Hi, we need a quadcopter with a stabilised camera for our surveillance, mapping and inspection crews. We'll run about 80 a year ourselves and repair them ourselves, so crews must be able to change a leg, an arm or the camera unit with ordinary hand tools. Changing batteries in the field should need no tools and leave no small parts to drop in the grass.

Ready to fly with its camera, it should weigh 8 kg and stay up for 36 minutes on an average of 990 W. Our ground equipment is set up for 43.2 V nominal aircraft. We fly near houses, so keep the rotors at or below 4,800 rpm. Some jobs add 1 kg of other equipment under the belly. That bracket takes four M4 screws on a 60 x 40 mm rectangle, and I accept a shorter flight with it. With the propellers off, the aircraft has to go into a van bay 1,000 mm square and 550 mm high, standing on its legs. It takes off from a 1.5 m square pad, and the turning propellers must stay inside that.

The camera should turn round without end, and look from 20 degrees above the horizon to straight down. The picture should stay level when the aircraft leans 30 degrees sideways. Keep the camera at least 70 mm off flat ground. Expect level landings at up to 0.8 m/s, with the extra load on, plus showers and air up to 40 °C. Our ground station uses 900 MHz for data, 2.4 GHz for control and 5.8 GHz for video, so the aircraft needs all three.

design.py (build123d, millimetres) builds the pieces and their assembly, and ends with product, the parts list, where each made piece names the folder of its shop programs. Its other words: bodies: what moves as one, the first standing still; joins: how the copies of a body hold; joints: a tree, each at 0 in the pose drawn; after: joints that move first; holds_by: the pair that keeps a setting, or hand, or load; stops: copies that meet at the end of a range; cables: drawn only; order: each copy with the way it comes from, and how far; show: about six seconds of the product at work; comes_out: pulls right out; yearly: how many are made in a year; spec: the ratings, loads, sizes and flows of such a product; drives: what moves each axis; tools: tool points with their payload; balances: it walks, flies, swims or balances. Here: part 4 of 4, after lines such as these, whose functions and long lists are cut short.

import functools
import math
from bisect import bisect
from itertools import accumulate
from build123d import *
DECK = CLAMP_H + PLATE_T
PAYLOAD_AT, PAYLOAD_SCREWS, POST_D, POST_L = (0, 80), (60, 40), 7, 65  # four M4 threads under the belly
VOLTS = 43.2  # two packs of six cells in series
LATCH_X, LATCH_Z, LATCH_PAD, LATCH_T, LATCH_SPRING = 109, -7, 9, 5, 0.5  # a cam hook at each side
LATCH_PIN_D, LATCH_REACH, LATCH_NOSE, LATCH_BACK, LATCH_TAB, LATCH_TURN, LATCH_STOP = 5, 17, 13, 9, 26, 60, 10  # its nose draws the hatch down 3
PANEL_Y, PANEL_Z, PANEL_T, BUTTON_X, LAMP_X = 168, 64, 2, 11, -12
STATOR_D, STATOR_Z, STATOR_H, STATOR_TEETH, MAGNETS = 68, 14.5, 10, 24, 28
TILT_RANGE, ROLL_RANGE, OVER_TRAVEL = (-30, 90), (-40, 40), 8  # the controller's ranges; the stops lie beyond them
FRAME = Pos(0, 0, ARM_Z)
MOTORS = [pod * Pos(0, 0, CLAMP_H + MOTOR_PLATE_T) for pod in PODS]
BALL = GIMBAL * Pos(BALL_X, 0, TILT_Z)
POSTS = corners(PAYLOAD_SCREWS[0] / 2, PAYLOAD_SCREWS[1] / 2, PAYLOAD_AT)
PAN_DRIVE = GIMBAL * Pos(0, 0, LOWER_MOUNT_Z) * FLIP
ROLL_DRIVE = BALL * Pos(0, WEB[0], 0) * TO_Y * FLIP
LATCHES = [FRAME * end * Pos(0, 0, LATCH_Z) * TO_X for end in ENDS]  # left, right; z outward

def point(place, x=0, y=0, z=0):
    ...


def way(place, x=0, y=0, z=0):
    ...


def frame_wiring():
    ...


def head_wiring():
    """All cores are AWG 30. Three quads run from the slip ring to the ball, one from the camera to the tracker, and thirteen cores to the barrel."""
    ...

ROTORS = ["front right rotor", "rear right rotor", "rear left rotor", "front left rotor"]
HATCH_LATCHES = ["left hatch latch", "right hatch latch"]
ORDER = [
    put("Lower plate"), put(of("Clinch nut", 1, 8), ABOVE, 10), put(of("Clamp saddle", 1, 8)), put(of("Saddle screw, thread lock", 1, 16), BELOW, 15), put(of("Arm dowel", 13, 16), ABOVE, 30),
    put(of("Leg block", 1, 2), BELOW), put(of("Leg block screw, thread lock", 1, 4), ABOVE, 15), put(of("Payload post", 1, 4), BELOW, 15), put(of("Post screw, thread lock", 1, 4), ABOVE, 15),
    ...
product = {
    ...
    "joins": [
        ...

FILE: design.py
        ["Cowl insert-1", "Nose cowl-1", "press"], ["Cowl insert-2", "Tail cowl-1", "press"], ["Rotor dowel-1", "Tilt frame-1", "press"],
        ["Grommet-1", "Lower damper plate-1", "snap"], ["Pan cable sleeve-1", "Pan hub-1", "glue"], ["Tilt cable sleeve-1", "Idler pin-1", "glue"],
        ["Front seal-1", "Nose cowl-1", "glue"], ["Rear seal-1", "Tail cowl-1", "glue"], ["Mast-1", "Mast foot-1", "glue"], ["Puck base-1", "Mast-1", "glue"],
        ["End cap-1", "Antenna bracket-1", "glue"], ["End cap-2", "Pan yoke-1", "glue"], ["Window-1", "Ball front-1", "glue"], ["Slip ring rotor-1", "Pan hub-1", "glue"],
        ["Idler bearing outer ring-1", "Pan yoke-1", "glue"], ["Idler pin-1", "Tilt frame-1", "glue"], ["Idler bearing inner ring-1", "Idler pin-1", "glue"],
    ],
    "joints": [
        *[{"name": rotor, "type": "hinge", "on": "frame", "moves": rotor, "at": point(MOTORS[k], z=STATOR_Z), "axis": [0, 0, (-1) ** k]} for k, rotor in enumerate(ROTORS)],
        {"name": "pan", "type": "hinge", "on": "frame", "moves": "pan", "at": point(PAN_DRIVE, z=10), "axis": [0, 0, 1]},
        {"name": "tilt", "type": "hinge", "on": "pan", "moves": "tilt", "at": point(BALL), "axis": [1, 0, 0], "range": list(TILT_RANGE)},
        {"name": "roll", "type": "hinge", "on": "tilt", "moves": "roll", "at": point(ROLL_DRIVE, z=10), "axis": [0, 1, 0], "range": list(ROLL_RANGE)},
        *[{"name": name, "type": "hinge", "on": "frame", "moves": name, "at": point(latch, z=LATCH_X), "axis": way(latch, z=1), "range": [0, LATCH_TURN],
           "holds_by": [f"Latch wave washer-{n}", f"Hatch latch-{n}"]} for n, (name, latch) in enumerate(zip(HATCH_LATCHES, LATCHES), 1)],
        {"name": "hatch", "type": "slide", "on": "frame", "moves": "hatch", "at": point(FRAME), "axis": [0, 0, 1], "range": [0, 110], "after": dict.fromkeys(HATCH_LATCHES, LATCH_TURN),
         "comes_out": True, "holds_by": "hand"},
        {"name": "arming button", "type": "slide", "on": "frame", "moves": "button", "at": point(FRAME, BUTTON_X, PANEL_Y, PANEL_Z), "axis": [0, 0, -1], "range": [0, 1.5]},
    ],
    "stops": [{"joint": name, "at": angle, "between": [f"Hatch latch-{n}", other]} for n, name in enumerate(HATCH_LATCHES, 1) for angle, other in ((0, f"Hatch pin, thread lock-{n}"), (LATCH_TURN, "Belly-1"))],
    "drives": [
        *[{"joint": rotor, "by": [f"Motor stator-{k + 1}", f"Motor magnet ring-{k + 1}"], "rated": 0.7, "peak": 1.2, "speed": 4800 * 6, "brake": False} for k, rotor in enumerate(ROTORS)],
        {"joint": "pan", "by": ["Pan motor stator-1", "Pan motor rotor-1"], "rated": 0.1, "peak": 0.2, "speed": 180, "brake": False},
        {"joint": "tilt", "by": ["Gimbal motor stator-1", "Gimbal motor rotor-1"], "rated": 0.05, "peak": 0.1, "speed": 180, "brake": False},
        {"joint": "roll", "by": ["Gimbal motor stator-2", "Gimbal motor rotor-2"], "rated": 0.05, "peak": 0.1, "speed": 90, "brake": False},
    ],
    "tools": [{"on": "Payload post-1", "at": point(FRAME, *POSTS[0], -DECK - POST_L), "payload_kg": 1}],  # the spare lift; a load hangs on all four posts, behind the gimbal
    "balances": True,
    # Rails
    #   43.2 V (36 to 50.4), 23 A in hover: two packs of 105 A, through XT90-S plugs (pulling one isolates the aircraft) straight onto the power hub, where the 100 A fuse puts them in series.
    #   Full thrust takes 65 A, and 78 A from empty packs; the speed controllers' limiters hold it to 80 A.
    #   The packs never open in flight, so they always take the braking current. Each reports its cells and heat by isolated CAN, through the hub to the flight controller, which lands in time.
    #   43.2 V, 20 A an arm at most: XT60 under the hub, 14 AWG pair through the arm, 40 A speed controller, three phase wires to the stator. Back-EMF sensing, no brake.
    #   5 V A and 5 V B, 2 A each, two fused converters on the hub: flight controller, and from it GNSS and compass, data radio, receiver, arming button and status lamp.
    #   12 V, 5 A, fused converter on the hub: video radio 0.7 A, and gimbal board 3.9 A with all three axes stalled, on four contacts a pole; the lead runs pin to pin.
    #   The gimbal board's three bridges take 1.15 A each at most, and give 0.7 A rms a phase: to the pan motor directly, to tilt and roll through the slip ring.
    #   The slip ring also carries 3.3 V and SPI for two encoders and the camera's IMU, 12 V for camera and tracker, the tracker's serial link to the gimbal board, and its video, which the board passes to the video radio.
    #   The gimbal's three leads (power, flight controller, video) plug into its board, and are long enough to be pulled below the belly; their slack is left out
    #   Leads that pass plates and walls lie in braided sleeving, and are tied to the side walls' lattice; sleeving and ties are left out
    #   Each speed controller has a signal pair from the flight controller, which holds them off until the arming button is pressed, and cuts them on the radio's command.
    #   A lead of several cores is drawn as one cable, and without its small plugs
    "cables": frame_wiring() + head_wiring(),
    "order": ORDER,  # the leads are drawn in as their pieces go on
    "show": [
        {"move": {**dict.fromkeys(ROTORS, 720), "tilt": 35}, "seconds": 1.2, "steady": True},
        {"move": {**dict.fromkeys(ROTORS, 2160), "pan": 120, "tilt": 90}, "seconds": 1.6, "steady": True},
        {"move": {**dict.fromkeys(ROTORS, 3600), "pan": -60, "tilt": -30, "roll": 40}, "seconds": 1.6, "steady": True},
        {"move": {**dict.fromkeys(ROTORS, 5040), "pan": 0, "tilt": 0, "roll": -30}, "seconds": 1.6, "steady": True},
    ],
    "spec": {"grams": 8000, "volts": VOLTS, "watts": 990, "run_hours": 0.6, "use": "outdoor", "rpm": 4800},
}
